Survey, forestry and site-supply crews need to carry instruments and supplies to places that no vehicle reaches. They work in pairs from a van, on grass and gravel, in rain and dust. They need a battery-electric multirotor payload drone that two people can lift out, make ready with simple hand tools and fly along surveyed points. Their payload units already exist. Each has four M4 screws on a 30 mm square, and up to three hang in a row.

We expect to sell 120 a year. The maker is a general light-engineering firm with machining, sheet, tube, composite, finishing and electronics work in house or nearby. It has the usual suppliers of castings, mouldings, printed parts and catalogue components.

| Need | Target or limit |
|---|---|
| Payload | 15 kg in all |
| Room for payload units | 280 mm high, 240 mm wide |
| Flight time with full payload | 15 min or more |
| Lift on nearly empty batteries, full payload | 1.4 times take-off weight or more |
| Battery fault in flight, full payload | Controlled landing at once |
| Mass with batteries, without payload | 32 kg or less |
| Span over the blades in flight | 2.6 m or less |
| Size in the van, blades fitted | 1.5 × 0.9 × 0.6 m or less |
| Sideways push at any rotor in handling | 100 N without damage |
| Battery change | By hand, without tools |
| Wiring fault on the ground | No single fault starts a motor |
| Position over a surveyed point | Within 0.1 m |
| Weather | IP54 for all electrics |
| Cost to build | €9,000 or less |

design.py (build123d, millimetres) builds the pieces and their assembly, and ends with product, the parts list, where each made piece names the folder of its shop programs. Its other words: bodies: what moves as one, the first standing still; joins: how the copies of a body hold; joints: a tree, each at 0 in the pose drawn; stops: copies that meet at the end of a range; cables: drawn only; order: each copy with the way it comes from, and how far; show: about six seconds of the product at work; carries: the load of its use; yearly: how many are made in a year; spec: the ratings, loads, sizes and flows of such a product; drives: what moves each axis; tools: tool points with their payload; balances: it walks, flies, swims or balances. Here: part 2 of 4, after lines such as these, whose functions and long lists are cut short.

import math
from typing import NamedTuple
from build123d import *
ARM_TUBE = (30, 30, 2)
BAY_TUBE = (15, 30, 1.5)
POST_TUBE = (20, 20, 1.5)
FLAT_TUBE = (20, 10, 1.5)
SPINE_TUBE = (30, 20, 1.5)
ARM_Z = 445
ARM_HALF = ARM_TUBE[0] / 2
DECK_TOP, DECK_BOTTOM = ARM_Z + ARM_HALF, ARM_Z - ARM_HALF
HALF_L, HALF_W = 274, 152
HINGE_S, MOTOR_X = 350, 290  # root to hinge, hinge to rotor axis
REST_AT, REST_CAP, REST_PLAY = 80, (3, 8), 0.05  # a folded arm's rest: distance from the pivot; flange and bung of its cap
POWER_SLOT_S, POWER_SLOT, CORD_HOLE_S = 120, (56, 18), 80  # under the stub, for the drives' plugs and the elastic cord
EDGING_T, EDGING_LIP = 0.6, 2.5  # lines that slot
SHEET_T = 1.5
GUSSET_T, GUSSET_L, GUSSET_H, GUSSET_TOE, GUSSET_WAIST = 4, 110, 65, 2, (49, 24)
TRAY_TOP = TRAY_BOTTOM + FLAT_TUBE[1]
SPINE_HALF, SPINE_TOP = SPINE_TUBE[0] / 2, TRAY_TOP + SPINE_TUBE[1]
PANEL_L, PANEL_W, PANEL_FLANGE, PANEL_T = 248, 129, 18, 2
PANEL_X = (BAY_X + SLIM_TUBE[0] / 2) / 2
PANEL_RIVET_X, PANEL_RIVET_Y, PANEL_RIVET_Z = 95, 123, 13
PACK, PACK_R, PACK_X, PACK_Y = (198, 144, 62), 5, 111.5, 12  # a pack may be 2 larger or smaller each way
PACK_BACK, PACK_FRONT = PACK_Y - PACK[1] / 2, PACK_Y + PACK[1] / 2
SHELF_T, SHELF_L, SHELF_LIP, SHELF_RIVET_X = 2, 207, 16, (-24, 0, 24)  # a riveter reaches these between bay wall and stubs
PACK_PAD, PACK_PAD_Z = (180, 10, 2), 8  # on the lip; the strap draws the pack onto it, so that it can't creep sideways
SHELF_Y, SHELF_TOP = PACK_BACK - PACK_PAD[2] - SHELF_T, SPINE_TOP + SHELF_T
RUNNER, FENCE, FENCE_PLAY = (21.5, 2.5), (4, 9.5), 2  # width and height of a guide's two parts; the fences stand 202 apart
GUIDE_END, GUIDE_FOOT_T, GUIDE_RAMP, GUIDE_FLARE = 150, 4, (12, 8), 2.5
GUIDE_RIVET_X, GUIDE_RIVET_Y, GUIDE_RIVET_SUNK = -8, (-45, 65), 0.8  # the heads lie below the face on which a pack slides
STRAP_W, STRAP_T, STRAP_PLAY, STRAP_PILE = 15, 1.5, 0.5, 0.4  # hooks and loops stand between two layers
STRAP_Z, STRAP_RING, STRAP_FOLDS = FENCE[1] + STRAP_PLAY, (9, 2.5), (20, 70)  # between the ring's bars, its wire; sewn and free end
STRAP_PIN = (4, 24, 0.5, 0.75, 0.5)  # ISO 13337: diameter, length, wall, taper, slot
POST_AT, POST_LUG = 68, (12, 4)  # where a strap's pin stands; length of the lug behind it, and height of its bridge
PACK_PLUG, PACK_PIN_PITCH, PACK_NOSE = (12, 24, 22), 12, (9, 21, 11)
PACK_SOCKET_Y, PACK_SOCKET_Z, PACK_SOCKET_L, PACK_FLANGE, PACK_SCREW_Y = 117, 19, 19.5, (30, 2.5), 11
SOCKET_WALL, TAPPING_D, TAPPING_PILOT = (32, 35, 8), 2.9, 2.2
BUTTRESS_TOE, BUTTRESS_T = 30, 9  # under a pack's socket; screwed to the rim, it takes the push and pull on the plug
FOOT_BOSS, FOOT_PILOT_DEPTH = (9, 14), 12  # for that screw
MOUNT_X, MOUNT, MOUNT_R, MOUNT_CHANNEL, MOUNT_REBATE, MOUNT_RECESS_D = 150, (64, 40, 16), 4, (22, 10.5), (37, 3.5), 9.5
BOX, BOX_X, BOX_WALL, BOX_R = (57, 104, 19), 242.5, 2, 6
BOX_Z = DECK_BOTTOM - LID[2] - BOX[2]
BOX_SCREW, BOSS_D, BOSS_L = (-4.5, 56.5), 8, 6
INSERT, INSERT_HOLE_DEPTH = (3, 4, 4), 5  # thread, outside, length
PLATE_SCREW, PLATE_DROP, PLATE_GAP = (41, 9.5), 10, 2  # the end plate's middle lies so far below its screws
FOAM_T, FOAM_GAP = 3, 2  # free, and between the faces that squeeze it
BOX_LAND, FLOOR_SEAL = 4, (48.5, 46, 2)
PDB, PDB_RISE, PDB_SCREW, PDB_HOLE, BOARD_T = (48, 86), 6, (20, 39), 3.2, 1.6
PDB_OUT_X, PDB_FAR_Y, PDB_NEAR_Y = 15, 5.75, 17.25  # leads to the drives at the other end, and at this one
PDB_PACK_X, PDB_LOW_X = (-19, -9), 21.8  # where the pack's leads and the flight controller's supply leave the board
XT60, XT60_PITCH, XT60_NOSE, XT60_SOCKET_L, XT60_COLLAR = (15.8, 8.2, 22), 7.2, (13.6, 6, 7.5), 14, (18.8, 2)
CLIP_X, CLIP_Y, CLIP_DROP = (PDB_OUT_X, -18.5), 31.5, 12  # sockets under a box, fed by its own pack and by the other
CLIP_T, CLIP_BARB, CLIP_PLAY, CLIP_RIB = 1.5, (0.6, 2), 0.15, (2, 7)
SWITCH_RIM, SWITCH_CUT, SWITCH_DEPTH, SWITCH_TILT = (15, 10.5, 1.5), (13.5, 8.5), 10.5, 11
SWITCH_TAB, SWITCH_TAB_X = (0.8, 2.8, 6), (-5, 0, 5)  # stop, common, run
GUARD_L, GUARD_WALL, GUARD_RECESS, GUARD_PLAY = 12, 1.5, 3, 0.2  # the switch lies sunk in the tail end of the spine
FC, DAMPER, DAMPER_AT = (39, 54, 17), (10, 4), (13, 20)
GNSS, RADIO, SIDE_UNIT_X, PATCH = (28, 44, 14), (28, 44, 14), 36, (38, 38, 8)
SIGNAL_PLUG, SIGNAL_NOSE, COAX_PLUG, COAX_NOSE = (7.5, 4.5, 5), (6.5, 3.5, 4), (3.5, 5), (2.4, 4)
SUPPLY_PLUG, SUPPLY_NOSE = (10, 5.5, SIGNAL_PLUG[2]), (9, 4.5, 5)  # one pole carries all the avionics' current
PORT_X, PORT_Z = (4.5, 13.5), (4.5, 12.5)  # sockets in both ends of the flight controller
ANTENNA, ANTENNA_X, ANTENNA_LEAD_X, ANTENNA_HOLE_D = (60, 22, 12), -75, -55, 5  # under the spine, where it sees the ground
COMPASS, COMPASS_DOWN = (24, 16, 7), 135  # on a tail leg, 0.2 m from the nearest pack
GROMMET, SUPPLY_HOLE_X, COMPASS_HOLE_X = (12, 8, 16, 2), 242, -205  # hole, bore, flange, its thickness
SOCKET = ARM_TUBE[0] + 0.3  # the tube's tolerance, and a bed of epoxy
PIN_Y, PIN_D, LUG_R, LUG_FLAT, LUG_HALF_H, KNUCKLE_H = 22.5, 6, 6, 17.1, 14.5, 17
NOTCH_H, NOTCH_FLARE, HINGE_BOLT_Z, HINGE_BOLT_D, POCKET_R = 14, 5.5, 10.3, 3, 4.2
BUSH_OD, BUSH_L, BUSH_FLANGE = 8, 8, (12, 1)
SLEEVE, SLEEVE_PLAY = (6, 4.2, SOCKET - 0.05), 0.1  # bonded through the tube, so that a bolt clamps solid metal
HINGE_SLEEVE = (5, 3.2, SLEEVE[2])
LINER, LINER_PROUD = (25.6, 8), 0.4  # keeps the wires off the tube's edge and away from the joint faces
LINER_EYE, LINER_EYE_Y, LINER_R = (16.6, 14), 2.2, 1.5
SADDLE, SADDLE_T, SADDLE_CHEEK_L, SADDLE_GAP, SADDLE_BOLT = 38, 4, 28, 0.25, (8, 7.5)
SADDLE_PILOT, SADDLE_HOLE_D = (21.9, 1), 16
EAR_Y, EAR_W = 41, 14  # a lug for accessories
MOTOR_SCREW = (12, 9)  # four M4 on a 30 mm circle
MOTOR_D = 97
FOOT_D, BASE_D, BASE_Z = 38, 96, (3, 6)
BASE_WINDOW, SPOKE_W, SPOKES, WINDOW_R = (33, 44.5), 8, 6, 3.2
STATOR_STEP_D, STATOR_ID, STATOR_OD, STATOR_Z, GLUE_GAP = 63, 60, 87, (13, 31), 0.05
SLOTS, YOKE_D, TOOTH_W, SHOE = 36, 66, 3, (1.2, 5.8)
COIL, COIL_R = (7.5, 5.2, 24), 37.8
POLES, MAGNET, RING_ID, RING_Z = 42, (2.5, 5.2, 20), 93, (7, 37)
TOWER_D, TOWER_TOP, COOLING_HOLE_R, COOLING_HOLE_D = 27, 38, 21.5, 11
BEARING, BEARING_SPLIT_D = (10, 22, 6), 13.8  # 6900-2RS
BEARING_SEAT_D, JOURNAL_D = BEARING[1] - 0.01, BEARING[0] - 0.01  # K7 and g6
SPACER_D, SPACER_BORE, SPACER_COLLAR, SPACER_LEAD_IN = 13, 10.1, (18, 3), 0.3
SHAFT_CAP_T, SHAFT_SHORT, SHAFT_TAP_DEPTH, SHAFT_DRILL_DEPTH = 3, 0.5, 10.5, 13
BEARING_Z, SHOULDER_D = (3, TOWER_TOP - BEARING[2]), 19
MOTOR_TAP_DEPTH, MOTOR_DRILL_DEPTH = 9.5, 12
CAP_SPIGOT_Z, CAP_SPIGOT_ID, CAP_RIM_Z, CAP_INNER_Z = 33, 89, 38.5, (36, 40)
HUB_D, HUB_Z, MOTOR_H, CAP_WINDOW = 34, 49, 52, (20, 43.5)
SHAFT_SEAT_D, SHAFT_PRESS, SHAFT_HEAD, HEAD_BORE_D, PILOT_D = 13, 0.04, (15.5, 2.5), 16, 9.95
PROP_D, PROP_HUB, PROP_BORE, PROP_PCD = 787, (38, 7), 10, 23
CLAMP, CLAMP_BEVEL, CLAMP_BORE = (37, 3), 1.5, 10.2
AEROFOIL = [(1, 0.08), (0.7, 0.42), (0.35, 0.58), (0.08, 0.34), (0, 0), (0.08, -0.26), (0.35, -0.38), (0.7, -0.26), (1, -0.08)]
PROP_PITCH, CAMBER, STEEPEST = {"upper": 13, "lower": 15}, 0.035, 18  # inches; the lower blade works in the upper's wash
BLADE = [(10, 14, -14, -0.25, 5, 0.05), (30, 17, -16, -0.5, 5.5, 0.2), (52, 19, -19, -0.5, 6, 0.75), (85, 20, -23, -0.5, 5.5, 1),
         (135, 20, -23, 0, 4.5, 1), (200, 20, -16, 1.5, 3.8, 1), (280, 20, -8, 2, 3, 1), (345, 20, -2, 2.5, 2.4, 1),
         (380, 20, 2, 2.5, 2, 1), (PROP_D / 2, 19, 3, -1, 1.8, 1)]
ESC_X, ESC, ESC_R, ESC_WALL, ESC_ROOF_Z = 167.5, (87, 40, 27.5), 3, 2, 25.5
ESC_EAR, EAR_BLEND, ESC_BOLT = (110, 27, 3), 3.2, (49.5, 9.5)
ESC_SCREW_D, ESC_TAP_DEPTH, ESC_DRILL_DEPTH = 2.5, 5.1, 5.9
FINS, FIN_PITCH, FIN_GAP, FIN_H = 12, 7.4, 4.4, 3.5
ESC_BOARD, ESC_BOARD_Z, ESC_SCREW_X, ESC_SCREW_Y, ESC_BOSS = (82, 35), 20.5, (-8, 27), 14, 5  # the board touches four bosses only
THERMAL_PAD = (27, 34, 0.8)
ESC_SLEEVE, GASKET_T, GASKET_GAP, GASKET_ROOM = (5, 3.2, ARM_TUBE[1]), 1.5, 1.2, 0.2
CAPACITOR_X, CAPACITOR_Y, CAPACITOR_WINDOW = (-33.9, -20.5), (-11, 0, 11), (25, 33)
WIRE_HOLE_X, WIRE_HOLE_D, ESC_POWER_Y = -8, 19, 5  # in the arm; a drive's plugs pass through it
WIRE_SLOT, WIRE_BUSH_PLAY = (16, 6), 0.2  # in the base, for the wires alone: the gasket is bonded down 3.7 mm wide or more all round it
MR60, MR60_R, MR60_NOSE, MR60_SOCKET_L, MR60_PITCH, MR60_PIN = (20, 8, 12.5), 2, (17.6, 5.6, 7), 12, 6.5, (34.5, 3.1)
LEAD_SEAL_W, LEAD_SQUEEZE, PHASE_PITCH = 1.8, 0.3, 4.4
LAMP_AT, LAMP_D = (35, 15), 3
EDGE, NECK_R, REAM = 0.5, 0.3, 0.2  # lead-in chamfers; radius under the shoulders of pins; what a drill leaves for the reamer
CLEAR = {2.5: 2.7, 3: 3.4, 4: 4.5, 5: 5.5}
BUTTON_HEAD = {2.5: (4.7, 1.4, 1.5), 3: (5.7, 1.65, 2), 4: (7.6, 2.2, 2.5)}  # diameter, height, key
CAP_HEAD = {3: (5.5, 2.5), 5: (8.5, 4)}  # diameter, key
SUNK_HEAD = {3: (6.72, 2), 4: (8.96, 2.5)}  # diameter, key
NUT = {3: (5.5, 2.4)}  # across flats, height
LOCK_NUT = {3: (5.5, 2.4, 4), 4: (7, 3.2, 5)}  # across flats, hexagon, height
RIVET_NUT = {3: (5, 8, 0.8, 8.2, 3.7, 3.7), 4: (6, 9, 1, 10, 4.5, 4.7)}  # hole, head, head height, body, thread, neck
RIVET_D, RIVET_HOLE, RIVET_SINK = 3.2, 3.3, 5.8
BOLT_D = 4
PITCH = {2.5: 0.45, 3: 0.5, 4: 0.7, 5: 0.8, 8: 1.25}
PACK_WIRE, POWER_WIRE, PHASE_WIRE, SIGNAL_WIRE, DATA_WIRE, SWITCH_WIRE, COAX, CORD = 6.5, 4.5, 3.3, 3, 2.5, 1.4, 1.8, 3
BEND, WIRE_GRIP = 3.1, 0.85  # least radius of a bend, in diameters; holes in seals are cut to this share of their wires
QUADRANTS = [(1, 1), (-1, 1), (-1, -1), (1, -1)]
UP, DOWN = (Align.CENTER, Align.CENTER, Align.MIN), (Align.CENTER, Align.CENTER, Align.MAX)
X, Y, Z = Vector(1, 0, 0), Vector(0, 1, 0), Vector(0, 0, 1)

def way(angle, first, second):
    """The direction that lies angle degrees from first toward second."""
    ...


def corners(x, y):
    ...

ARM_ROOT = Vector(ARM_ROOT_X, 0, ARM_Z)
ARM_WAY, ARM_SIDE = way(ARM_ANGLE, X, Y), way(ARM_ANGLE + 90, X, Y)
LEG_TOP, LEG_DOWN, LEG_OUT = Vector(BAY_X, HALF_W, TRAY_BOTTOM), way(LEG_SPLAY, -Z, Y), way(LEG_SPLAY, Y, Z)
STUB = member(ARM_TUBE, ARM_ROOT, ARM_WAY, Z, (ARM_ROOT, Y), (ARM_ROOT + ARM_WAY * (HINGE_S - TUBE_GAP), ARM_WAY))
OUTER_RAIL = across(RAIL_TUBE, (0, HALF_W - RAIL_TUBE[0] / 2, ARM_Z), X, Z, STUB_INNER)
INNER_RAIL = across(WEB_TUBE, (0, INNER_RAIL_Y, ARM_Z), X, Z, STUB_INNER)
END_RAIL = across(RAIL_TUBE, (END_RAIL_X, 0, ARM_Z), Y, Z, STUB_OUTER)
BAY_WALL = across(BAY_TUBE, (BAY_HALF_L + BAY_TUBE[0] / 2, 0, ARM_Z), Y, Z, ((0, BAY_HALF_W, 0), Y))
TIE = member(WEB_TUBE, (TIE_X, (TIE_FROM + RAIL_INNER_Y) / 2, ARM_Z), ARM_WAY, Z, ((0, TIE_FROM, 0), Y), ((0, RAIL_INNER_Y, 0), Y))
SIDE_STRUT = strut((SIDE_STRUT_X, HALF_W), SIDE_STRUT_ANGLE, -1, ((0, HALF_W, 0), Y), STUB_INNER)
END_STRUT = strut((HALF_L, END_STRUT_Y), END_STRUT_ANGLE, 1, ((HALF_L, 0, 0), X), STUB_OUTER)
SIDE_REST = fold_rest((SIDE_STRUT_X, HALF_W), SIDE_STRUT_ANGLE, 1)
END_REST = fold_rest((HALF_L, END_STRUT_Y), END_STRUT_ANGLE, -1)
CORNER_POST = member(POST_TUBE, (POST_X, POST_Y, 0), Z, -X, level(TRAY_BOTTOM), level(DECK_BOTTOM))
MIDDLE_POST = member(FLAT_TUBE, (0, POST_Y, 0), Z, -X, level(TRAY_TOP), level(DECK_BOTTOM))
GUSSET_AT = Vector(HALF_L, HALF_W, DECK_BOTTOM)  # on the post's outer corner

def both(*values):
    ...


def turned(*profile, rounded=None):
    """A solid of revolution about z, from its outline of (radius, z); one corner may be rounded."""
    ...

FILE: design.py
def sleeve(d, bore, length):
    with BuildPart() as piece:
        Cylinder(d / 2, length)
        Hole(bore / 2)
    return piece.part


def make_crush_sleeve():
    return sleeve(*SLEEVE)


def make_hinge_sleeve():
    return sleeve(*HINGE_SLEEVE)


def make_controller_sleeve():
    return sleeve(*ESC_SLEEVE)


def make_liner():
    """Its eye lies toward the pivot, at +x, and lets the drives' plugs through."""
    with BuildPart() as piece:
        with BuildSketch():
            RectangleRounded(LINER[0], LINER[0], 1)
            with Locations((LINER_EYE_Y, 0)):
                RectangleRounded(*LINER_EYE, 2, mode=Mode.SUBTRACT)
        extrude(amount=LINER[1])
        fillet([edge for face in piece.faces().filter_by(Plane.XY) for edge in face.inner_wires()[0].edges()], LINER_R)
    return piece.part


def saddle_plan(ear):
    with BuildSketch() as plan:
        RectangleRounded(SADDLE, SADDLE, 3)
        if ear:
            with Locations((0, -EAR_Y / 2)):
                SlotCenterToCenter(EAR_Y, EAR_W, rotation=90)
            fillet(plan.vertices().filter_by(lambda v: abs(v.Y + SADDLE / 2) < 0.01 and abs(v.X) < EAR_W), POCKET_R)
    return plan.sketch


def saddle(ear):
    """Half of the twin motor mount; z = 0 is the axis of the arm."""
    top = ARM_HALF + SADDLE_T
    with BuildPart() as piece:
        extrude(Plane.XY.offset(ARM_HALF) * saddle_plan(ear), amount=SADDLE_T)
        with BuildSketch(Plane.XY.offset(ARM_HALF)):
            Rectangle(SADDLE_CHEEK_L, SADDLE)
            Rectangle(SADDLE_CHEEK_L, SOCKET, mode=Mode.SUBTRACT)
        extrude(amount=SADDLE_GAP - ARM_HALF)
        chamfer(piece.edges().filter_by(Axis.X).group_by(Axis.Z)[0].sort_by(Axis.Y)[1:3], EDGE)
        with Locations((0, 0, top)):
            Cylinder(SADDLE_PILOT[0] / 2, SADDLE_PILOT[1], align=UP)
        with Locations(Plane((0, 0, ARM_HALF), X, -Z)):
            Hole(SADDLE_HOLE_D / 2)
            with Locations(corners(*MOTOR_SCREW)):
                CounterSinkHole(CLEAR[4] / 2, SUNK_HEAD[4][0] / 2, counter_sink_angle=90)
            if ear:
                with Locations((0, EAR_Y)):
                    Hole(CLEAR[4] / 2)
        with Locations([Location((x, 0, SADDLE_BOLT[1]), (90, 0, 0)) for x in both(SADDLE_BOLT[0])]):
            Cylinder(CLEAR[4] / 2, SADDLE, mode=Mode.SUBTRACT)
    return piece.part


def make_upper_saddle():
    return saddle(ear=True)


def make_lower_saddle():
    return saddle(ear=False)


# ---------------------------------------------------------------- motor

def spoke_windows(inner, outer):
    with BuildSketch() as windows:
        Circle(outer)
        Circle(inner, mode=Mode.SUBTRACT)
        with PolarLocations(outer / 2, SPOKES, start_angle=180 / SPOKES):
            Rectangle(2 * outer, SPOKE_W, mode=Mode.SUBTRACT)
        fillet(windows.vertices(), WINDOW_R)
    return windows.sketch


def make_stator_carrier():
    bore, seat, tower = BEARING_SEAT_D / 2, (STATOR_ID - GLUE_GAP) / 2, TOWER_D / 2
    with BuildPart() as piece:
        add(turned((bore + EDGE, 0), (FOOT_D / 2, 0), (FOOT_D / 2, BASE_Z[0]), (BASE_D / 2, BASE_Z[0]), (BASE_D / 2, BASE_Z[1]),
                   (STATOR_STEP_D / 2, BASE_Z[1]), (STATOR_STEP_D / 2, STATOR_Z[0]), (seat, STATOR_Z[0]), (seat, STATOR_Z[1] - EDGE),
                   (seat - EDGE, STATOR_Z[1]), (tower, STATOR_Z[1]), (tower, TOWER_TOP), (bore + EDGE, TOWER_TOP), (bore, TOWER_TOP - EDGE),
                   (bore, BEARING_Z[1]), (SHOULDER_D / 2, BEARING_Z[1]), (SHOULDER_D / 2, BEARING_Z[0] + BEARING[2]),
                   (bore, BEARING_Z[0] + BEARING[2]), (bore, EDGE)))
        extrude(spoke_windows(*BASE_WINDOW), amount=BASE_Z[1], mode=Mode.SUBTRACT)
        with PolarLocations(COOLING_HOLE_R, SPOKES):
            Hole(COOLING_HOLE_D / 2)
        with Locations(corners(*MOTOR_SCREW)):
            Cylinder(BOLT_D / 2, MOTOR_TAP_DEPTH, align=UP, mode=Mode.SUBTRACT)
            Cylinder((BOLT_D - PITCH[BOLT_D]) / 2, MOTOR_DRILL_DEPTH, align=UP, mode=Mode.SUBTRACT)
    return piece.part


def make_wound_stator():
    with BuildPart() as piece:
        with BuildSketch(Plane.XY.offset(STATOR_Z[0])):
            Circle(YOKE_D / 2)
            with PolarLocations((YOKE_D + STATOR_OD) / 4 - SHOE[0] / 2, SLOTS):
                Rectangle((STATOR_OD - YOKE_D) / 2, TOOTH_W)
            with PolarLocations(STATOR_OD / 2 - SHOE[0] / 2, SLOTS):
                Rectangle(*SHOE)
            Circle(STATOR_ID / 2, mode=Mode.SUBTRACT)
        extrude(amount=STATOR_Z[1] - STATOR_Z[0])
        with BuildSketch(Plane.XY.offset(sum(STATOR_Z) / 2)):
            with PolarLocations(COIL_R, SLOTS):
                Rectangle(*COIL[:2])
        extrude(amount=COIL[2] / 2, both=True)
    return piece.part


def make_magnet_ring():
    with BuildPart() as piece:
        with BuildSketch(Plane.XY.offset(sum(STATOR_Z) / 2)):
            with PolarLocations(RING_ID / 2 - MAGNET[0], POLES):
                Rectangle(MAGNET[0] + 0.5, MAGNET[1], align=(Align.MIN, Align.CENTER))
        extrude(amount=MAGNET[2] / 2, both=True)
        with BuildSketch(Plane.XY.offset(RING_Z[0])):
            Circle(MOTOR_D / 2)
            Circle(RING_ID / 2, mode=Mode.SUBTRACT)
        extrude(amount=RING_Z[1] - RING_Z[0])
    return piece.part


def make_rotor_cap():
    spigot, seat, head = (RING_ID - GLUE_GAP) / 2, SHAFT_SEAT_D / 2, HEAD_BORE_D / 2
    with BuildPart() as piece:
        add(turned((CAP_SPIGOT_ID / 2, CAP_SPIGOT_Z), (spigot - EDGE, CAP_SPIGOT_Z), (spigot, CAP_SPIGOT_Z + EDGE), (spigot, RING_Z[1]),
                   (MOTOR_D / 2, RING_Z[1]), (MOTOR_D / 2, CAP_RIM_Z), (HUB_D / 2, HUB_Z), (HUB_D / 2, MOTOR_H), (head, MOTOR_H),
                   (head, MOTOR_H - SHAFT_HEAD[1]), (seat + EDGE, MOTOR_H - SHAFT_HEAD[1]), (seat, MOTOR_H - SHAFT_HEAD[1] - EDGE),
                   (seat, CAP_INNER_Z[1]), (HUB_D / 2, CAP_INNER_Z[1]), (CAP_SPIGOT_ID / 2, CAP_INNER_Z[0])))
        extrude(spoke_windows(*CAP_WINDOW), amount=MOTOR_H, mode=Mode.SUBTRACT)
        with PolarLocations(PROP_PCD / 2, 4, start_angle=45):
            Cylinder(BOLT_D / 2, MOTOR_H, align=UP, mode=Mode.SUBTRACT)
    return piece.part


SHAFT_END_Z, SPACER_L = BEARING_Z[0] + SHAFT_SHORT, BEARING_Z[1] - BEARING_Z[0] - BEARING[2]
PILOT_TOP = MOTOR_H + PROP_HUB[1] + CLAMP[1]


def make_rotor_shaft():
    """Its head and its end screw carry the upper rotor's pull; its shoulder carries the lower rotor's push."""
    r, seat, head, pilot = JOURNAL_D / 2, (SHAFT_SEAT_D + SHAFT_PRESS) / 2, SHAFT_HEAD[0] / 2, PILOT_D / 2
    under = MOTOR_H - SHAFT_HEAD[1]
    with BuildPart() as piece:
        add(turned((0, SHAFT_END_Z), (r - EDGE, SHAFT_END_Z), (r, SHAFT_END_Z + EDGE), (r, TOWER_TOP), (seat - EDGE, TOWER_TOP),
                   (seat, TOWER_TOP + EDGE), (seat, under), (head, under), (head, MOTOR_H), (pilot, MOTOR_H), (pilot, PILOT_TOP - EDGE),
                   (pilot - EDGE, PILOT_TOP), (0, PILOT_TOP)))
        with Locations((0, 0, SHAFT_END_Z)):
            Cylinder(BOLT_D / 2, SHAFT_TAP_DEPTH, align=UP, mode=Mode.SUBTRACT)
            Cylinder((BOLT_D - PITCH[BOLT_D]) / 2, SHAFT_DRILL_DEPTH, align=UP, mode=Mode.SUBTRACT)
    return piece.part


def make_bearing_spacer():
    """Stands between the inner rings; its collar keeps it near the middle of the carrier's bore until the shaft is in."""
    with BuildPart() as piece:
        Cylinder(SPACER_D / 2, SPACER_L)
        Cylinder(SPACER_COLLAR[0] / 2, SPACER_COLLAR[1])
        Hole(SPACER_BORE / 2)
        chamfer(piece.edges().filter_by(GeomType.CIRCLE).sort_by(SortBy.RADIUS)[:2], SPACER_LEAD_IN)
    return piece.part


def make_shaft_cap():
    """Bears on the lower inner ring alone, at z = 0; the shaft ends short of it. Its screw is set with threadlocker."""
    with BuildPart() as piece:
        Cylinder(SPACER_D / 2, SHAFT_CAP_T, align=UP)
        with Locations((0, 0, SHAFT_CAP_T)):
            CounterSinkHole(CLEAR[4] / 2, SUNK_HEAD[4][0] / 2, counter_sink_angle=90)
    return piece.part


def make_bearing_inner():
    with BuildPart() as piece:
        Cylinder(BEARING_SPLIT_D / 2, BEARING[2], align=UP)
        Hole(BEARING[0] / 2)
    return piece.part


def make_bearing_outer():
    with BuildPart() as piece:
        Cylinder(BEARING[1] / 2, BEARING[2], align=UP)
        chamfer(piece.edges().filter_by(GeomType.CIRCLE), 0.3)
        Hole(BEARING_SPLIT_D / 2 + 0.1)
    return piece.part


def aerofoil(pitch, r, lead_y, trail_y, z, thick, share):
    angle = share * min(math.atan(pitch * IN / (math.tau * r)), math.radians(STEEPEST))
    lift = (lead_y - trail_y) / 2 * math.tan(angle)
    lead, trail = Vector(r, lead_y, z + lift), Vector(r, trail_y, z - lift)
    arch = X.cross(lead - trail)
    points = [lead + (trail - lead) * along + arch.normalized() * thick * up + arch * 4 * share * CAMBER * along * (1 - along)
              for along, up in AEROFOIL]
    return Wire([Edge.make_spline(points, parameters=list(range(len(points)))), Edge.make_line(points[-1], points[0])])


def propeller(pitch):
    """Turns anticlockwise seen from above."""
    blade = Solid.make_loft([aerofoil(pitch, *station) for station in BLADE])
    with BuildPart() as piece:
        Cylinder(PROP_HUB[0] / 2, PROP_HUB[1])
        with PolarLocations(0, 2):
            add(blade)
        Hole(PROP_BORE / 2)
        with PolarLocations(PROP_PCD / 2, 4, start_angle=45):
            Hole(CLEAR[4] / 2)
    return piece.part


def make_propeller_ccw():
    return propeller(PROP_PITCH["lower"])


def make_propeller_cw():
    with BuildPart() as piece:
        add(mirror(propeller(PROP_PITCH["upper"]), Plane.XZ, mode=Mode.PRIVATE))
    return piece.part


def make_clamp_plate():
    r, t, bore = CLAMP[0] / 2, CLAMP[1], CLAMP_BORE / 2
    with BuildPart() as piece:
        add(turned((bore, 0), (r, 0), (r, t - CLAMP_BEVEL), (r - CLAMP_BEVEL, t), (bore, t)))
        with Locations((0, 0, t)):
            with PolarLocations(PROP_PCD / 2, 4, start_angle=45):
                CounterSinkHole(CLEAR[4] / 2, SUNK_HEAD[4][0] / 2, counter_sink_angle=90)
    return piece.part


# ---------------------------------------------------------------- speed controller

def esc_plan():
    with BuildSketch() as plan:
        RectangleRounded(*ESC[:2], ESC_R)
        RectangleRounded(*ESC_EAR[:2], ESC_R)
        fillet(plan.vertices().filter_by(lambda v: abs(abs(v.X) - ESC[0] / 2) + abs(abs(v.Y) - ESC_EAR[1] / 2) < 0.01), EAR_BLEND)
    return plan.sketch


def make_controller_base():
    with BuildPart() as piece:
        extrude(esc_plan(), amount=SHEET_T)
        with Locations(corners(*ESC_BOLT)):
            Hole(CLEAR[3] / 2)
        with BuildSketch():
            with Locations((WIRE_HOLE_X, 0)):
                SlotOverall(*WIRE_SLOT, rotation=90)
        extrude(amount=SHEET_T, mode=Mode.SUBTRACT)
    return piece.part


ESC_ROOM = (ESC[0] - 2 * ESC_WALL, ESC[1] - 2 * ESC_WALL)
ESC_SCREWS = [(x, y) for x in ESC_SCREW_X for y in both(ESC_SCREW_Y)]
THERMAL_PAD_X, SPREADER_Z = sum(ESC_SCREW_X) / 2, ESC_BOARD_Z + THERMAL_PAD[2]
BETWEEN_BOSSES = 2 * ESC_SCREW_Y - ESC_BOSS
# From x, to x, width, height: room for the parts on the board's back and for its solder joints, and the seat of the thermal pad
ROOF_POCKETS = [(-ESC_ROOM[0] / 2, ESC_SCREW_X[0] - ESC_BOSS / 2, ESC_ROOM[1], ESC_ROOF_Z),
                (ESC_SCREW_X[1] + ESC_BOSS / 2, ESC_ROOM[0] / 2, ESC_ROOM[1], ESC_ROOF_Z),
                (ESC_SCREW_X[0] + ESC_BOSS / 2, ESC_SCREW_X[1] - ESC_BOSS / 2, ESC_ROOM[1], SPREADER_Z),
                (CAPACITOR_X[1], MR60_PIN[0], BETWEEN_BOSSES, SPREADER_Z),
                (CAPACITOR_X[1], THERMAL_PAD_X - THERMAL_PAD[0] / 2, BETWEEN_BOSSES, ESC_ROOF_Z)]
MR60_AT = Plane((ESC_BOARD[0] / 2, 0, ESC_BOARD_Z - BOARD_T - MR60[1] / 2), Y, X)
LEAD_SLOT = (MR60[0] + 2 * LEAD_SEAL_W, MR60[1] + 2 * LEAD_SEAL_W, MR60_R + LEAD_SEAL_W)


def roof_pocket(start, end, width):
    with BuildSketch() as plan:
        with Locations(((start + end) / 2, 0)):
            RectangleRounded(end - start, width, POCKET_R)
    return plan.sketch


def make_controller_case():
    """Its ears stand on the base; between them its rim is set back, and squeezes the gasket by a fifth."""
    with BuildPart() as piece:
        extrude(Plane.XY.offset(SHEET_T) * esc_plan(), amount=ESC_EAR[2])
        with BuildSketch(Plane.XY.offset(SHEET_T)):
            RectangleRounded(*ESC[:2], ESC_R)
        extrude(amount=ESC[2] + FIN_H - SHEET_T)
        with Locations((0, 0, ESC[2])):
            with GridLocations(FIN_PITCH, 0, FINS - 1, 1):
                Box(FIN_GAP, ESC[1], FIN_H, align=UP, mode=Mode.SUBTRACT)
        Box(ESC[0] + 2 * GASKET_ROOM, ESC[1], SHEET_T + GASKET_GAP, align=UP, mode=Mode.SUBTRACT)
        with BuildSketch():
            RectangleRounded(*ESC_ROOM, POCKET_R)
        extrude(amount=ESC_BOARD_Z, mode=Mode.SUBTRACT)
        for *plan, height in ROOF_POCKETS:
            extrude(roof_pocket(*plan), amount=height, mode=Mode.SUBTRACT)
        with Locations([(x, y, ESC_BOARD_Z) for x, y in ESC_SCREWS]):
            Cylinder(ESC_SCREW_D / 2, ESC_TAP_DEPTH, align=UP, mode=Mode.SUBTRACT)
            Cylinder((ESC_SCREW_D - PITCH[ESC_SCREW_D]) / 2, ESC_DRILL_DEPTH, align=UP, mode=Mode.SUBTRACT)
        with Locations(corners(*ESC_BOLT)):
            Hole(CLEAR[3] / 2)
        with BuildSketch(Plane.YZ.offset(ESC[0] / 2)):
            with Locations((0, MR60_AT.origin.Z)):
                RectangleRounded(*LEAD_SLOT)
        extrude(amount=-ESC_WALL, mode=Mode.SUBTRACT)
        with BuildSketch(Plane.XZ.offset(ESC[1] / 2)):
            with Locations(LAMP_AT):
                Circle(LAMP_D / 2)
        extrude(amount=-ESC_WALL, mode=Mode.SUBTRACT)
    return piece.part


def make_controller_board():
    with BuildPart() as piece:
        with BuildSketch():
            RectangleRounded(*ESC_BOARD, 4)
            with Locations(ESC_SCREWS):
                Circle(CLEAR[2.5] / 2, mode=Mode.SUBTRACT)
            with Locations((MR60_PIN[0], 0)):
                with GridLocations(0, MR60_PITCH, 1, 3):
                    Circle(MR60_PIN[1] / 2, mode=Mode.SUBTRACT)
        extrude(amount=BOARD_T)
    return piece.part


def make_thermal_pad():
    """As fitted: squeezed from 1 mm."""
    with BuildPart() as piece:
        with BuildSketch():
            RectangleRounded(*THERMAL_PAD[:2], 3.5)
        extrude(amount=THERMAL_PAD[2])
    return piece.part


def make_lead_seal():
    """Bonded into the wall of the case; it grips the motor's plug."""
    with BuildPart() as piece:
        with BuildSketch():
            RectangleRounded(LEAD_SLOT[0] - GLUE_GAP, LEAD_SLOT[1] - GLUE_GAP, LEAD_SLOT[2])
            RectangleRounded(MR60[0] - 2 * LEAD_SQUEEZE, MR60[1] - 2 * LEAD_SQUEEZE, MR60_R - LEAD_SQUEEZE, mode=Mode.SUBTRACT)
        extrude(amount=ESC_WALL)
    return piece.part


def keyed(size):
    """The section of a plug's nose: one end is bevelled, so that it fits one way only."""
    with BuildSketch() as section:
        Rectangle(*size[:2])
        chamfer(section.vertices().group_by(Axis.X)[-1], min(size[:2]) / 4)
    return section.sketch


def plug(size, r, nose):
    """A bought plug: its grip stands on z = 0, and its nose reaches down into the socket. Contacts are left out"""
    with BuildPart() as piece:
        with BuildSketch():
            RectangleRounded(*size[:2], r)
        extrude(amount=size[2])
        extrude(keyed(nose), amount=-nose[2])
    return piece.part


def plug_socket(size, r, nose, length):
    """The socket of such a plug, with its mouth at z = 0."""
    with BuildPart() as piece:
        with BuildSketch():
            RectangleRounded(*size[:2], r)
        extrude(amount=-length)
        extrude(keyed(nose), amount=-nose[2], mode=Mode.SUBTRACT)
    return piece.part


def make_motor_plug():
    return plug(MR60, MR60_R, MR60_NOSE)


def make_motor_socket():
    with BuildPart() as piece:
        add(plug_socket(MR60, MR60_R, MR60_NOSE, MR60_SOCKET_L))
        with BuildSketch(Plane((0, MR60[1] / 2, MR60_PIN[0] - ESC_BOARD[0] / 2), X, Y)):
            with GridLocations(MR60_PITCH, 0, 3, 1):
                Circle(MR60_PIN[1] / 2 - 0.1)
        extrude(amount=BOARD_T + 1)
    return piece.part


def make_light_pipe():
    with BuildPart() as piece:
        Cylinder((LAMP_D - GLUE_GAP) / 2, ESC_WALL + 0.2, align=DOWN)
        Cylinder(LAMP_D / 2 + 0.3, 0.5, align=UP)
    return piece.part


def wire_grips():
    """Holes that seal on a controller's two power wires and its signal cable."""
    with BuildSketch() as holes:
        with Locations([(0, y) for y in both(ESC_POWER_Y)]):
            Circle(WIRE_GRIP * POWER_WIRE / 2)
        Circle(WIRE_GRIP * SIGNAL_WIRE / 2)
    return holes.sketch


def make_controller_gasket():
    """Seals the rim of the case, and grips the three wires that rise from the arm; the capacitors reach through it, over solid base."""
    with BuildPart() as piece:
        with BuildSketch():
            RectangleRounded(*ESC[:2], ESC_R)
            with Locations((sum(CAPACITOR_X) / 2, 0)):
                RectangleRounded(*CAPACITOR_WINDOW, 2, mode=Mode.SUBTRACT)
        extrude(amount=GASKET_T)
        extrude(Pos(WIRE_HOLE_X, 0) * wire_grips(), amount=GASKET_T, mode=Mode.SUBTRACT)
    return piece.part


def make_wire_bush():
    """Bonded under the base. It fills the arm's hole flush, so that no rain stands over a lower controller, and grips the wires again."""
    with BuildPart() as piece:
        Cylinder((WIRE_HOLE_D - WIRE_BUSH_PLAY) / 2, ARM_TUBE[2], align=UP)
        extrude(wire_grips(), amount=ARM_TUBE[2], mode=Mode.SUBTRACT)
    return piece.part


# ---------------------------------------------------------------- supply and avionics

PDB_OUTPUTS = [(PDB_OUT_X + x, y) for y in both(PDB_FAR_Y, PDB_NEAR_Y) for x in both(XT60_PITCH / 2)]
FLOOR_WIRES = [*[(x, 0, PACK_WIRE) for x in PDB_PACK_X], *[(x, y, POWER_WIRE) for x, y in PDB_OUTPUTS], (PDB_LOW_X, 0, SIGNAL_WIRE)]
PLATE_FACE = Plane((BOX[0] / 2 + PLATE_GAP, 0, PLATE_SCREW[1]), Y, X)
PLATE_INSERTS = [PLATE_FACE.location * Pos(y, 0) for y in both(PLATE_SCREW[0])]
LID_INSERTS = [Pos(BOX_SCREW[0], y, BOX[2]) for y in both(BOX_SCREW[1])]
BOX_INSERTS = [*[Pos(x, y, PDB_RISE) for x, y in corners(*PDB_SCREW)], *PLATE_INSERTS, *LID_INSERTS]
CLIP_MOUTH_Y = CLIP_Y + XT60_SOCKET_L


def socket_clip():
    """Hangs under z = 0. The socket snaps up between its cheeks; they hold its collar against a pull, and the rib against a push."""
    side, under = XT60[0] / 2 + CLIP_PLAY, -CLIP_DROP - XT60[1] / 2 - CLIP_PLAY
    barb, tip = XT60[0] / 2 - CLIP_BARB[0], under - CLIP_BARB[1]
    with BuildPart() as clip:
        with BuildSketch(Plane.XZ.offset(-CLIP_MOUTH_Y)):
            Polygon((side, 0), (side, under), (barb, under), (barb, under - EDGE), (side, tip), (side + CLIP_T, tip), (side + CLIP_T, 0),
                    align=None)
            mirror(about=Plane.YZ)
        extrude(amount=XT60_SOCKET_L - XT60_COLLAR[1] - CLIP_PLAY)
        with Locations((0, CLIP_Y - CLIP_PLAY, 0)):
            Box(*CLIP_RIB, -under, align=(Align.CENTER, Align.MAX, Align.MAX))
            Box(CLIP_RIB[0], XT60_SOCKET_L, CLIP_DROP - XT60[1] / 2, align=(Align.CENTER, Align.MIN, Align.MAX))
    return clip.solids()


def make_power_box():
    """The lid closes it, and bears on its bosses, outside the foam that it squeezes by a third. All plugs lie outside."""
    rim, clip = BOX[2] - FOAM_GAP, socket_clip()
    with BuildPart() as piece:
        with BuildSketch():
            RectangleRounded(*BOX[:2], BOX_R)
        extrude(amount=rim)
        with Locations((BOX_SCREW[0], 0, rim)):
            Box(BOSS_D, 2 * BOX_SCREW[1], BOSS_L, align=DOWN)
        with BuildSketch(Plane.XY.offset(BOX_WALL)):
            RectangleRounded(BOX[0] - 2 * BOX_WALL, BOX[1] - 2 * BOX_WALL, BOX_R - BOX_WALL)
        extrude(amount=rim - 2 * BOX_WALL, mode=Mode.SUBTRACT)
        with BuildSketch(Plane.XY.offset(rim)):
            RectangleRounded(BOX[0] - 2 * BOX_LAND, BOX[1] - 2 * BOX_LAND, BOX_R - BOX_LAND)
        extrude(amount=-BOX_WALL, mode=Mode.SUBTRACT)
        with Locations(BOX_INSERTS):
            Cylinder(BOSS_D / 2, BOSS_L, align=DOWN)
            Cylinder(INSERT[1] / 2, INSERT_HOLE_DEPTH, align=DOWN, mode=Mode.SUBTRACT)
        with BuildSketch():
            for x, y, d in FLOOR_WIRES:
                with Locations((x, y)):
                    Circle(d / 2 + 0.25)
        extrude(amount=BOX_WALL, mode=Mode.SUBTRACT)
        with Locations([Pos(x, 0) * Rot(0, 0, turn) for x in CLIP_X for turn in (0, 180)]):
            add(clip)
    return piece.part


def make_floor_seal():
    """Bonded into the box; it grips the wires that come up through the floor."""
    with BuildPart() as piece:
        with BuildSketch():
            RectangleRounded(*FLOOR_SEAL[:2], 3)
            for x, y, d in FLOOR_WIRES:
                with Locations((x, y)):
                    Circle(WIRE_GRIP * d / 2, mode=Mode.SUBTRACT)
        extrude(amount=FLOOR_SEAL[2])
    return piece.part


def make_lid_seal():
    """Stuck under the lid."""
    with BuildPart() as piece:
        with BuildSketch():
            RectangleRounded(*BOX[:2], BOX_R)
        extrude(amount=FOAM_T)
    return piece.part


def make_power_board():
    with BuildPart() as piece:
        with BuildSketch():
            RectangleRounded(*PDB, 3)
            with Locations(corners(*PDB_SCREW)):
                Circle(PDB_HOLE / 2, mode=Mode.SUBTRACT)
        extrude(amount=BOARD_T)
    return piece.part


def make_output_plug():
    return plug(XT60, 1, XT60_NOSE)


def make_output_socket():
    with BuildPart() as piece:
        add(plug_socket(XT60, 1, XT60_NOSE, XT60_SOCKET_L))
        with Locations((0, 0, -XT60_SOCKET_L)):
            Box(XT60_COLLAR[0], XT60[1], XT60_COLLAR[1], align=UP)
    return piece.part


def make_pack_plug():
    return plug(PACK_PLUG, 2, PACK_NOSE)


def make_pack_socket():
    """Its flange lies behind the guide's wall, which takes the pull on the plug."""
    with BuildPart() as piece:
        with BuildSketch(Plane.XY.offset(-SOCKET_WALL[2])):
            RectangleRounded(PACK_FLANGE[0], PACK_PLUG[1], 3)
            Rectangle(*PACK_NOSE[:2], mode=Mode.SUBTRACT)
            with Locations([(x, 0) for x in both(PACK_SCREW_Y)]):
                Circle(CLEAR[3] / 2, mode=Mode.SUBTRACT)
        extrude(amount=-PACK_FLANGE[1])
        add(plug_socket(PACK_PLUG, 2, PACK_NOSE, PACK_SOCKET_L))
    return piece.part

def make_signal_plug():
    return plug(SIGNAL_PLUG, 0.5, SIGNAL_NOSE)


def make_supply_plug():
    return plug(SUPPLY_PLUG, 0.5, SUPPLY_NOSE)


def make_coax_plug():
    (d, grip), (nose_d, nose) = COAX_PLUG, COAX_NOSE
    return turned((0, -nose), (nose_d / 2, -nose), (nose_d / 2, 0), (d / 2, 0), (d / 2, grip), (0, grip))


def make_switch_guard():
    """Bonded into the end of the spine, at z = 0. Its rim stands round the rocker, so that only a fingertip works it."""
    w, h, wall = SPINE_TUBE
    bore_w, bore_h = w - 2 * wall - GUARD_PLAY, h - 2 * wall - GUARD_PLAY
    with BuildPart() as piece:
        Box(w, h, GUARD_WALL, align=UP)
        with BuildSketch():
            RectangleRounded(bore_w, bore_h, 1)
        extrude(amount=-GUARD_L)
        for z, reach in ((-GUARD_RECESS, GUARD_L), (-GUARD_RECESS - BOX_WALL, -GUARD_L)):
            with BuildSketch(Plane.XY.offset(z)):
                RectangleRounded(bore_w - 2 * GUARD_WALL, bore_h - 2 * GUARD_WALL, 1)
            extrude(amount=reach, mode=Mode.SUBTRACT)
        Box(*SWITCH_CUT, GUARD_L, align=DOWN, mode=Mode.SUBTRACT)
    return piece.part


def make_arming_switch():
    """The housing of a rocker switch; its wedges snap behind the floor of its guard."""
    (cut_l, cut_w), rim = SWITCH_CUT, SWITCH_RIM[2]
    end = cut_l / 2 - 0.2
    with BuildPart() as piece:
        Box(*SWITCH_RIM, align=UP)
        fillet(piece.edges().filter_by(Axis.Z), 1)
        chamfer(piece.faces().sort_by(Axis.Z)[-1].edges(), 0.5)
        Box(cut_l - 0.3, cut_w - 0.3, SWITCH_DEPTH, align=DOWN)
        with BuildSketch(Plane.XZ):
            Polygon((end, -BOX_WALL), (end + 0.75, -BOX_WALL - 0.1), (end, -0.65 * SWITCH_DEPTH), align=None)
            mirror(about=Plane.YZ)
        extrude(amount=0.22 * cut_w, both=True)
        with Locations((0, 0, rim)):
            Box(cut_l - 2.3, cut_w - 1.7, 5.5, align=DOWN, mode=Mode.SUBTRACT)
        with Locations(Location((0, 0, rim / 2), (90, 0, 0))):
            Cylinder(0.65, cut_w - 0.8, mode=Mode.SUBTRACT)
        with Locations([(x, 0, -SWITCH_DEPTH) for x in SWITCH_TAB_X]):
            Box(*SWITCH_TAB, align=DOWN)
    return piece.part


def make_switch_rocker():
    """Drawn at stop."""
    (cut_l, cut_w), pivot = SWITCH_CUT, Location((0, 0, SWITCH_RIM[2] / 2), (0, -SWITCH_TILT, 0))
    r, top = cut_l / 2 - 1.3, SWITCH_RIM[2] / 2 + 0.3
    end = top + r * math.tan(math.radians(SWITCH_TILT))
    with BuildPart() as piece:
        with BuildSketch(Plane(pivot * Plane.XZ.location)):
            Circle(r)
            Polygon((0, top), (-r, end), (-r, -2), (r, -2), (r, end), align=None, mode=Mode.INTERSECT)
        extrude(amount=cut_w / 2 - 1, both=True)
        with Locations(pivot * Rot(90, 0, 0)):
            Cylinder(0.6, cut_w - 0.9)
    return piece.part


def cased(size, r):
    """A bought unit in a plain case."""
    with BuildPart() as piece:
        Box(*size, align=UP)
        fillet(piece.edges().filter_by(Axis.Z), r)
        chamfer(piece.faces().sort_by(Axis.Z)[-1].edges(), 0.8)
    return piece.part


def make_battery_pack():
    return cased(PACK, PACK_R)


def port(x, y, z):
    """A socket in an end face of a unit; its z looks out of it."""
    return Plane((x, y, z), X * -math.copysign(1, y), Y * math.copysign(1, y)).location


# Each end of the flight controller takes four drives above; below, a supply, the compass or the switch, and the receiver or the radio
FC_PORTS = [port(side * x, side * FC[1] / 2, z) for side in (1, -1)
            for x, z in [*[(x, PORT_Z[1]) for x in both(*PORT_X)], *[(x, PORT_Z[0]) for x in (-PORT_X[0], PORT_X[1])]]]
SUPPLY_PORTS = [port(side * PORT_X[0], side * FC[1] / 2, PORT_Z[0]) for side in (1, -1)]
DATA_PORT, COAX_PORT = (port(0, y, DAMPER[1] + PORT_Z[0]) for y in both(-GNSS[1] / 2))


def make_flight_controller():
    with BuildPart() as piece:
        add(cased(FC, 2))
        for places, nose in ((FC_PORTS, SIGNAL_NOSE), (SUPPLY_PORTS, SUPPLY_NOSE)):
            for place in places:
                extrude(place * keyed(nose), amount=-nose[2], mode=Mode.SUBTRACT)
    return piece.part


def side_unit(size):
    """A module with its data socket at one end and its antenna socket at the other."""
    with BuildPart() as piece:
        add(cased(size, 2))
        extrude(DATA_PORT * keyed(SIGNAL_NOSE), amount=-SIGNAL_NOSE[2], mode=Mode.SUBTRACT)
        with Locations(COAX_PORT):
            Hole(COAX_NOSE[0] / 2, COAX_NOSE[1])
    return piece.part


def make_satellite_receiver():
    return side_unit(GNSS)


def make_radio():
    with BuildPart() as piece:
        add(side_unit(RADIO))
        with Locations((0, 0, RADIO[2])):
            with GridLocations(4, 0, 6, 1):
                Box(2, RADIO[1], 3, align=DOWN, mode=Mode.SUBTRACT)
    return piece.part


def make_satellite_antenna():
    """On top of the flight controller, in the middle of the bay: the deck hides no more than 2 degrees of its sky."""
    return cased(PATCH, 4)


def make_compass():
    return cased(COMPASS, 3)


def make_antenna():
    return cased(ANTENNA, 5)


def make_damper():
    with BuildPart() as piece:
        Cylinder(DAMPER[0] / 2, DAMPER[1], align=UP)
    return piece.part


POST_X_OUT = FENCE_PLAY + STRAP_PLAY + STRAP_T + STRAP_PIN[0] / 2  # from the pack's end to a pin: its loop lies behind the fence's face
POST_TOP = STRAP_Z + STRAP_W + STRAP_PLAY + POST_LUG[1]
RING_Y = PACK[1] / 2 + STRAP_T + STRAP_RING[1] / 2


def strap_half(fold):
    """From a sewn loop on the right pin, round the pack's corner to the ring in the middle of its front, and folded back there."""
    half, bar = STRAP_T / 2, Vector(STRAP_RING[0] / 2, RING_Y)
    pin, corner = Vector(PACK[0] / 2 + POST_X_OUT, POST_AT - PACK_Y), Vector(PACK[0] / 2 - PACK_R, PACK[1] / 2 - PACK_R)
    span = pin - corner
    out = way(math.degrees(math.atan2(span.Y, span.X) + math.acos((PACK_R - STRAP_PIN[0] / 2) / span.length)), X, Y)
    with BuildPart() as piece:
        with BuildSketch():
            with BuildLine():
                slant = Line(pin + out * (STRAP_PIN[0] / 2 + half), corner + out * (PACK_R + half))
                turn = TangentArc(slant @ 1, corner + Y * (PACK_R + half), tangent=slant % 1)
                Line(turn @ 1, (bar.X, PACK[1] / 2 + half))
            trace(line_width=STRAP_T)
            with Locations((bar.X, PACK[1] / 2 + STRAP_T + STRAP_PILE)):
                Rectangle(fold, STRAP_T, align=(Align.MIN, Align.MIN))
            for at, d in ((pin, STRAP_PIN[0]), (bar, STRAP_RING[1])):
                with Locations(at):
                    Circle(d / 2 + STRAP_T)
                    Circle(d / 2, mode=Mode.SUBTRACT)
        extrude(amount=STRAP_W)
    return piece.part


def make_battery_strap():
    """The free half: it is led through the ring, pulled tight and closed on itself, in the open front of the bay."""
    return strap_half(STRAP_FOLDS[1])


def make_ring_strap():
    """The other half, with the ring sewn in. Both stay on their pins, and are laid over the fences while a pack is changed."""
    (span, wire), high = STRAP_RING, STRAP_W + 2 * STRAP_PLAY + STRAP_RING[1]
    with BuildPart() as piece:
        add(mirror(strap_half(STRAP_FOLDS[0]), Plane.YZ, mode=Mode.PRIVATE))
        with Locations([(x, RING_Y, STRAP_W / 2) for x in both(span / 2)]):
            Cylinder(wire / 2, high)
        with BuildSketch(Plane.XY.offset(STRAP_W / 2 - high / 2), Plane.XY.offset(STRAP_W / 2 + high / 2)):
            with Locations((0, RING_Y)):
                SlotCenterToCenter(span, wire)
        extrude(amount=wire / 2, both=True)
    return piece.part


def make_pack_pad():
    with BuildPart() as piece:
        with BuildSketch():
            RectangleRounded(*PACK_PAD[:2], 2)
        extrude(amount=PACK_PAD[2])
    return piece.part


def guide(outer):
    """A slick runner with a ramp, from the tray's rim onto the shelf, and a fence for the pack's end, which lies at x = 0.

    z = 0 is the top of the shelf. A lug holds the pin of one half of the strap. An outer guide also carries the pack's socket,
    on a wall whose buttress stands over one of the holes through floor panel and rim.
    """
    start, crest, floor = PACK_BACK + SHELF_T, GUIDE_END - GUIDE_RAMP[0], TRAY_TOP + PANEL_T - SHELF_TOP
    back, lug_r = FENCE_PLAY + FENCE[0], POST_X_OUT - FENCE_PLAY
    with BuildPart() as piece:
        with BuildSketch(Plane.YZ.offset(FENCE_PLAY)):
            Polygon((start, 0), (crest - GUIDE_FOOT_T, 0), (crest - GUIDE_FOOT_T, floor), (crest, floor), (crest, -EDGE),
                    (GUIDE_END, -EDGE - GUIDE_RAMP[1]), (GUIDE_END, RUNNER[1] - GUIDE_RAMP[1]), (crest, RUNNER[1]), (start, RUNNER[1]),
                    align=None)
        extrude(amount=-RUNNER[0])
        with BuildSketch():
            Polygon((FENCE_PLAY, start), (back, start), (back, GUIDE_END), (FENCE_PLAY + GUIDE_FLARE, GUIDE_END), (FENCE_PLAY, crest),
                    align=None)
        extrude(amount=FENCE[1])
        with Locations((POST_X_OUT, POST_AT + lug_r, 0)):
            Box(2 * lug_r, 2 * lug_r + STRAP_PLAY + POST_LUG[0], POST_TOP, align=(Align.CENTER, Align.MAX, Align.MIN))
        with Locations((POST_X_OUT, POST_AT, FENCE[1])):
            Box(2 * lug_r, 2 * (lug_r + STRAP_PLAY), STRAP_W + 2 * STRAP_PLAY, align=UP, mode=Mode.SUBTRACT)
        with Locations((POST_X_OUT, POST_AT, POST_TOP)):
            CounterSinkHole(STRAP_PIN[0] / 2, (STRAP_PIN[0] + EDGE) / 2, STRAP_PIN[1], counter_sink_angle=90)
        with Locations([(GUIDE_RIVET_X, y, RUNNER[1]) for y in GUIDE_RIVET_Y]):
            CounterSinkHole(RIVET_HOLE / 2, RIVET_SINK / 2 + GUIDE_RIVET_SUNK, counter_sink_angle=90)
        if outer:
            with BuildSketch(Plane((FENCE_PLAY, PACK_SOCKET_Y, 0), Y, X)):
                Rectangle(*SOCKET_WALL[:2], align=(Align.CENTER, Align.MIN))
            extrude(amount=SOCKET_WALL[2])
            with BuildSketch(Plane((FENCE_PLAY, PACK_SOCKET_Y, PACK_SOCKET_Z), Y, X)):
                RectangleRounded(PACK_PLUG[0] + EDGE, PACK_PLUG[1] + EDGE, 2)
                with Locations([(y, 0) for y in both(PACK_SCREW_Y)]):
                    Circle(TAPPING_PILOT / 2)
            extrude(amount=SOCKET_WALL[2], mode=Mode.SUBTRACT)
            under_socket = PACK_SOCKET_Z - (PACK_PLUG[1] + EDGE) / 2
            with BuildSketch(Plane.XZ.offset(-crest)):
                Polygon((FENCE_PLAY, floor), (BUTTRESS_TOE, floor), (BUTTRESS_TOE, floor + GUIDE_FOOT_T),
                        (FENCE_PLAY + SOCKET_WALL[2], under_socket), (FENCE_PLAY, under_socket), align=None)
            extrude(amount=BUTTRESS_T)
            with Locations((PANEL_X + PANEL_RIVET_X - PACK_X - PACK[0] / 2, SPINE_HALF + PANEL_RIVET_Y, floor)):
                Cylinder(FOOT_BOSS[0] / 2, FOOT_BOSS[1], align=UP)
                Cylinder(TAPPING_PILOT / 2, FOOT_PILOT_DEPTH, align=UP, mode=Mode.SUBTRACT)
    return piece.part


def make_outer_guide_right():
    return guide(outer=True)


def make_inner_guide_right():
    return guide(outer=False)


def make_outer_guide_left():
    with BuildPart() as piece:
        add(mirror(make_outer_guide_right(), Plane.YZ, mode=Mode.PRIVATE))
    return piece.part


def make_inner_guide_left():
    with BuildPart() as piece:
        add(mirror(make_inner_guide_right(), Plane.YZ, mode=Mode.PRIVATE))
    return piece.part


# ---------------------------------------------------------------- standard parts

def screw(head, d, length, key, top):
    with BuildPart() as piece:
        add(turned((0, -length), (0.39 * d, -length), (d / 2, 0.11 * d - length), *head, (0, top)))
        with BuildSketch(Plane.XY.offset(top)):
            RegularPolygon(key / 2, 6, major_radius=False)
        extrude(amount=-0.35 * d, mode=Mode.SUBTRACT)
    return piece.part


def make_button_screw(d, length):
    across_head, high, key = BUTTON_HEAD[d]
    r = across_head / 2
    return screw([(d / 2, 0), (r, 0), (r, 0.15 * high), (0.85 * r, 0.55 * high), (0.48 * r, high)], d, length, key, high)


def make_sunk_screw(d, length):
    across_head, key = SUNK_HEAD[d]
    return screw([(d / 2, (d - across_head) / 2), (across_head / 2, 0)], d, length, key, 0)


def make_cap_screw(d, length):
    across_head, key = CAP_HEAD[d]
    r = across_head / 2
    return screw([(d / 2, 0), (r, 0), (r, 0.9 * d), (0.9 * r, d)], d, length, key, d)


def make_tapping_screw(length):
    r = TAPPING_D / 2
    return screw([(r, 0), (1.9 * r, 0), (1.9 * r, r), (1.2 * r, 1.65 * r)], TAPPING_D, length, 2, 1.65 * r)


def make_rest_cap():
    """Closes the end of a rest, at z = 0; the folded arm lies against it."""
    (w, h, wall), (flange, bung) = BAY_TUBE, REST_CAP
    with BuildPart() as piece:
        Box(h, w, flange, align=UP)
        Box(h - 2 * wall, w - 2 * wall, bung, align=DOWN)
    return piece.part


def make_grommet():
    hole, bore, flange, t = GROMMET
    wall = SPINE_TUBE[2]
    return turned((bore / 2, t), (bore / 2, -wall - t), (flange / 2 - EDGE, -wall - t), (flange / 2, -wall), (hole / 2, -wall),
                  (hole / 2, 0), (flange / 2, 0), (flange / 2 - EDGE, t))


def make_slot_grommet():
    """A strip of edging, bent round the inside of the stub's slot; its ends meet inboard. z = 0 is the outer face of the tube."""
    wall = ARM_TUBE[2]
    with BuildPart() as piece:
        for grow, top, depth, mode in ((EDGING_LIP, EDGING_T, EDGING_T, Mode.ADD), (0, 0, wall, Mode.ADD),
                                       (EDGING_LIP, -wall, EDGING_T, Mode.ADD), (-EDGING_T, EDGING_T, wall + 2 * EDGING_T, Mode.SUBTRACT)):
            with BuildSketch(Plane.XY.offset(top)):
                RectangleRounded(POWER_SLOT[0] + 2 * grow, POWER_SLOT[1] + 2 * grow, POCKET_R + grow)
            extrude(amount=-depth, mode=mode)
        Box(POWER_SLOT[0], EDGE, 4 * wall, align=(Align.MAX, Align.CENTER, Align.CENTER), mode=Mode.SUBTRACT)
    return piece.part


def make_insert():
    with BuildPart() as piece:
        Cylinder(INSERT[1] / 2, INSERT[2], align=DOWN)
        Hole(INSERT[0] / 2)
    return piece.part


def make_nut(d):
    flats, high = NUT[d]
    with BuildPart() as piece:
        with BuildSketch():
            RegularPolygon(flats / 2, 6, major_radius=False)
        extrude(amount=high)
        Hole(d / 2)
    return piece.part


def make_lock_nut(d):
    flats, hexagon, high = LOCK_NUT[d]
    with BuildPart() as piece:
        with BuildSketch():
            RegularPolygon(flats / 2, 6, major_radius=False)
        extrude(amount=hexagon)
        Cylinder(0.47 * flats, high, align=UP)
        Hole(d / 2)
    return piece.part


def make_rivet_nut(d):
    hole, head, head_h, body, thread, neck = RIVET_NUT[d]
    return turned((d / 2, -body), (hole / 2 - 0.05, -body), (hole / 2 - 0.05, 0), (head / 2, 0), (head / 2, head_h),
                  (neck / 2, head_h), (neck / 2, thread - body), (d / 2, thread - body))


def make_blind_rivet(grip):
    r = RIVET_D / 2
    return turned((0, -grip - RIVET_D), (1.7, -grip - RIVET_D), (2.3, -grip - 1.3), (r, -grip), (r, 0), (3.35, 0), (3.35, 0.45),
                  (2.1, 1.05), (1, 1.3), (1, 0.4), (0, 0.4))


def make_sunk_rivet(grip):
    r, head = RIVET_D / 2, RIVET_SINK / 2
    return turned((0, -grip - RIVET_D), (1.7, -grip - RIVET_D), (2.3, -grip - 1.3), (r, -grip), (r, r - head), (head, 0), (1, 0), (1, -0.6),
                  (0, -0.6))


def make_strap_pin():
    d, length, wall, taper, slot = STRAP_PIN
    with BuildPart() as piece:
        Cylinder(d / 2, length, align=DOWN)
        chamfer(piece.edges().filter_by(GeomType.CIRCLE), taper, wall / 2)
        Hole(d / 2 - wall)
        Box(slot, d, length, align=(Align.CENTER, Align.MIN, Align.MAX), mode=Mode.SUBTRACT)
    return piece.part


def make_hinge_bush():
    r, flange_r, t = BUSH_OD / 2, BUSH_FLANGE[0] / 2, BUSH_FLANGE[1]
    return turned((PIN_D / 2, t - BUSH_L), (r - 0.2, t - BUSH_L), (r, t - BUSH_L + 0.6), (r, 0), (flange_r, 0), (flange_r, t),
                  (PIN_D / 2 + NECK_R, t), (PIN_D / 2, t - NECK_R))


# ---------------------------------------------------------------- where the copies go

def mirrored(plane, sx, sy):
    """The place of a piece's twin in another quadrant; in the odd ones it lies the other way up."""
    flip = lambda v: Vector(sx * v.X, sy * v.Y, v.Z)
    return Plane(flip(plane.origin), flip(plane.x_dir), flip(plane.z_dir) * sx * sy).location


def in_quadrants(plane, quadrants=QUADRANTS):
    return [mirrored(plane, sx, sy) for sx, sy in quadrants]


def facing(point, normal):
    return Plane(point, z_dir=normal).location


def on(frames, *places):
    return [frame * place for frame in frames for place in places]


ENDS = [Rot(0, 0, 0), Rot(0, 0, 180)]
EVEN, ODD = QUADRANTS[::2], QUADRANTS[1::2]
FLIP = Rot(180, 0, 0)
HINGE_AT = ARM_ROOT + ARM_WAY * HINGE_S
ARMS = [Plane((sx * HINGE_AT.X, sy * HINGE_AT.Y, ARM_Z), (sx * ARM_WAY.X, sy * ARM_WAY.Y, 0), Z).location for sx, sy in QUADRANTS]
MIRRORS = [sx * sy for sx, sy in QUADRANTS]  # the frame's corners are mirror images; the arms are all alike
PIVOTS = on(ARMS, Pos(0, PIN_Y) * Rot(0, 0, 90))
SIDES = on(ARMS, Rot(0, 0, 0), FLIP)  # the upper and the lower drive of each arm
ESCS = on(SIDES, Pos(ESC_X, 0, ARM_HALF))
MOTORS = on(SIDES, Pos(MOTOR_X, 0, ARM_HALF + SADDLE_T))
BOXES = on(ENDS, Pos(BOX_X, 0, BOX_Z))
# Every drive's socket has its bevel outboard, and so its plus inboard; both packs' sockets have their plus on top
OUTPUTS = on(BOXES, *[Plane((x, side * CLIP_MOUTH_Y, -CLIP_DROP), X, Y * side).location for side in (-1, 1) for x in CLIP_X])
BAYS = [Pos(x, 0, SHELF_TOP) for x in (PACK_X, -PACK_X)]
PACK_SOCKETS = [Plane((sx * (PACK_X + PACK[0] / 2 + FENCE_PLAY), PACK_SOCKET_Y, SHELF_TOP + PACK_SOCKET_Z), Y * sx, X * -sx).location
                for sx in (1, -1)]
GUARD = Plane((-HALF_L, 0, SPINE_TOP - SPINE_TUBE[1] / 2), -Y, -X).location
SWITCH_AT = GUARD * Pos(0, 0, -GUARD_RECESS)
SIDE_UNITS = on(ENDS, Pos(SIDE_UNIT_X, 0, DECK_BOTTOM))
COMPASS_AT = mirrored(Plane(LEG_TOP + LEG_DOWN * COMPASS_DOWN - LEG_OUT * POST_TUBE[0] / 2, LEG_DOWN, X), -1, 1)
BOARD_TOP = PDB_RISE + BOARD_T
PROP_Z = ARM_HALF + SADDLE_T + MOTOR_H + PROP_HUB[1] / 2
FC_Z = DECK_BOTTOM + DAMPER[1]
BAR_Y = -HALF_W - RIVET_NUT[3][2]
MOUNT_BOTTOM = TRAY_TOP - MOUNT[2]
COVER_Z = DECK_TOP + RIVET_NUT[3][2]
PANELS = on(ENDS, Pos(PANEL_X, SPINE_HALF, TRAY_TOP), Pos(-PANEL_X, SPINE_HALF, TRAY_TOP))
RIM_HOLES = on(PANELS, *[facing((x, PANEL_RIVET_Y, -FLAT_TUBE[1]), -Z) for x in both(PANEL_RIVET_X)])
SCREWED_HOLES = (1, 2)  # under the outer guides; the rim's other holes take rivets
RIVETED_HOLES = [n for n in range(len(RIM_HOLES)) if n not in SCREWED_HOLES]
EAR_TOP = ARM_HALF + SHEET_T + ESC_EAR[2]
PROP_SCREWS = [Rot(0, 0, 45 + 90 * k) * Pos(PROP_PCD / 2, 0, PILOT_TOP) for k in range(4)]


def cross_bolts(bolts, reach):
    """The heads face the nose, and the nuts, at a negative reach, the tail."""
    return [arm * facing((x, -sy * reach, z), Y * -sy * reach) for arm, (_, sy) in zip(ARMS, QUADRANTS) for x, z in bolts]


PLACES = {
    "Stub": in_quadrants(STUB.place, EVEN),
    "Mirrored stub": in_quadrants(STUB.place, ODD),
    "Outer rail": on(ENDS, OUTER_RAIL.place.location),
    "Inner rail": on(ENDS, INNER_RAIL.place.location),
    "End rail": on(ENDS, END_RAIL.place.location),
    "Bay wall": on(ENDS, BAY_WALL.place.location),
    "Deck tie": in_quadrants(TIE.place),
    "Side strut": in_quadrants(SIDE_STRUT.place),
    "End strut": in_quadrants(END_STRUT.place),
    "Side rest": in_quadrants(SIDE_REST.place, EVEN),
    "End rest": in_quadrants(END_REST.place, ODD),
    "Rest cap": [mirrored(rest.place, *signs) * Pos(rest.length, 0, 0) * Rot(0, 90, 0)
                 for rest, signs in zip((SIDE_REST, END_REST) * 2, QUADRANTS)],
    "Bay floor": [Pos(0, 0, DECK_BOTTOM - SHEET_T)],
    "Box lid": on(BOXES, Pos(0, 0, BOX[2])),
    "Corner post": in_quadrants(CORNER_POST.place),
    "Middle post": on(ENDS, MIDDLE_POST.place.location),
    "Gusset": on(in_quadrants(Plane(GUSSET_AT, ARM_WAY, ARM_SIDE)), Pos(0, 0, -GUSSET_T / 2)),
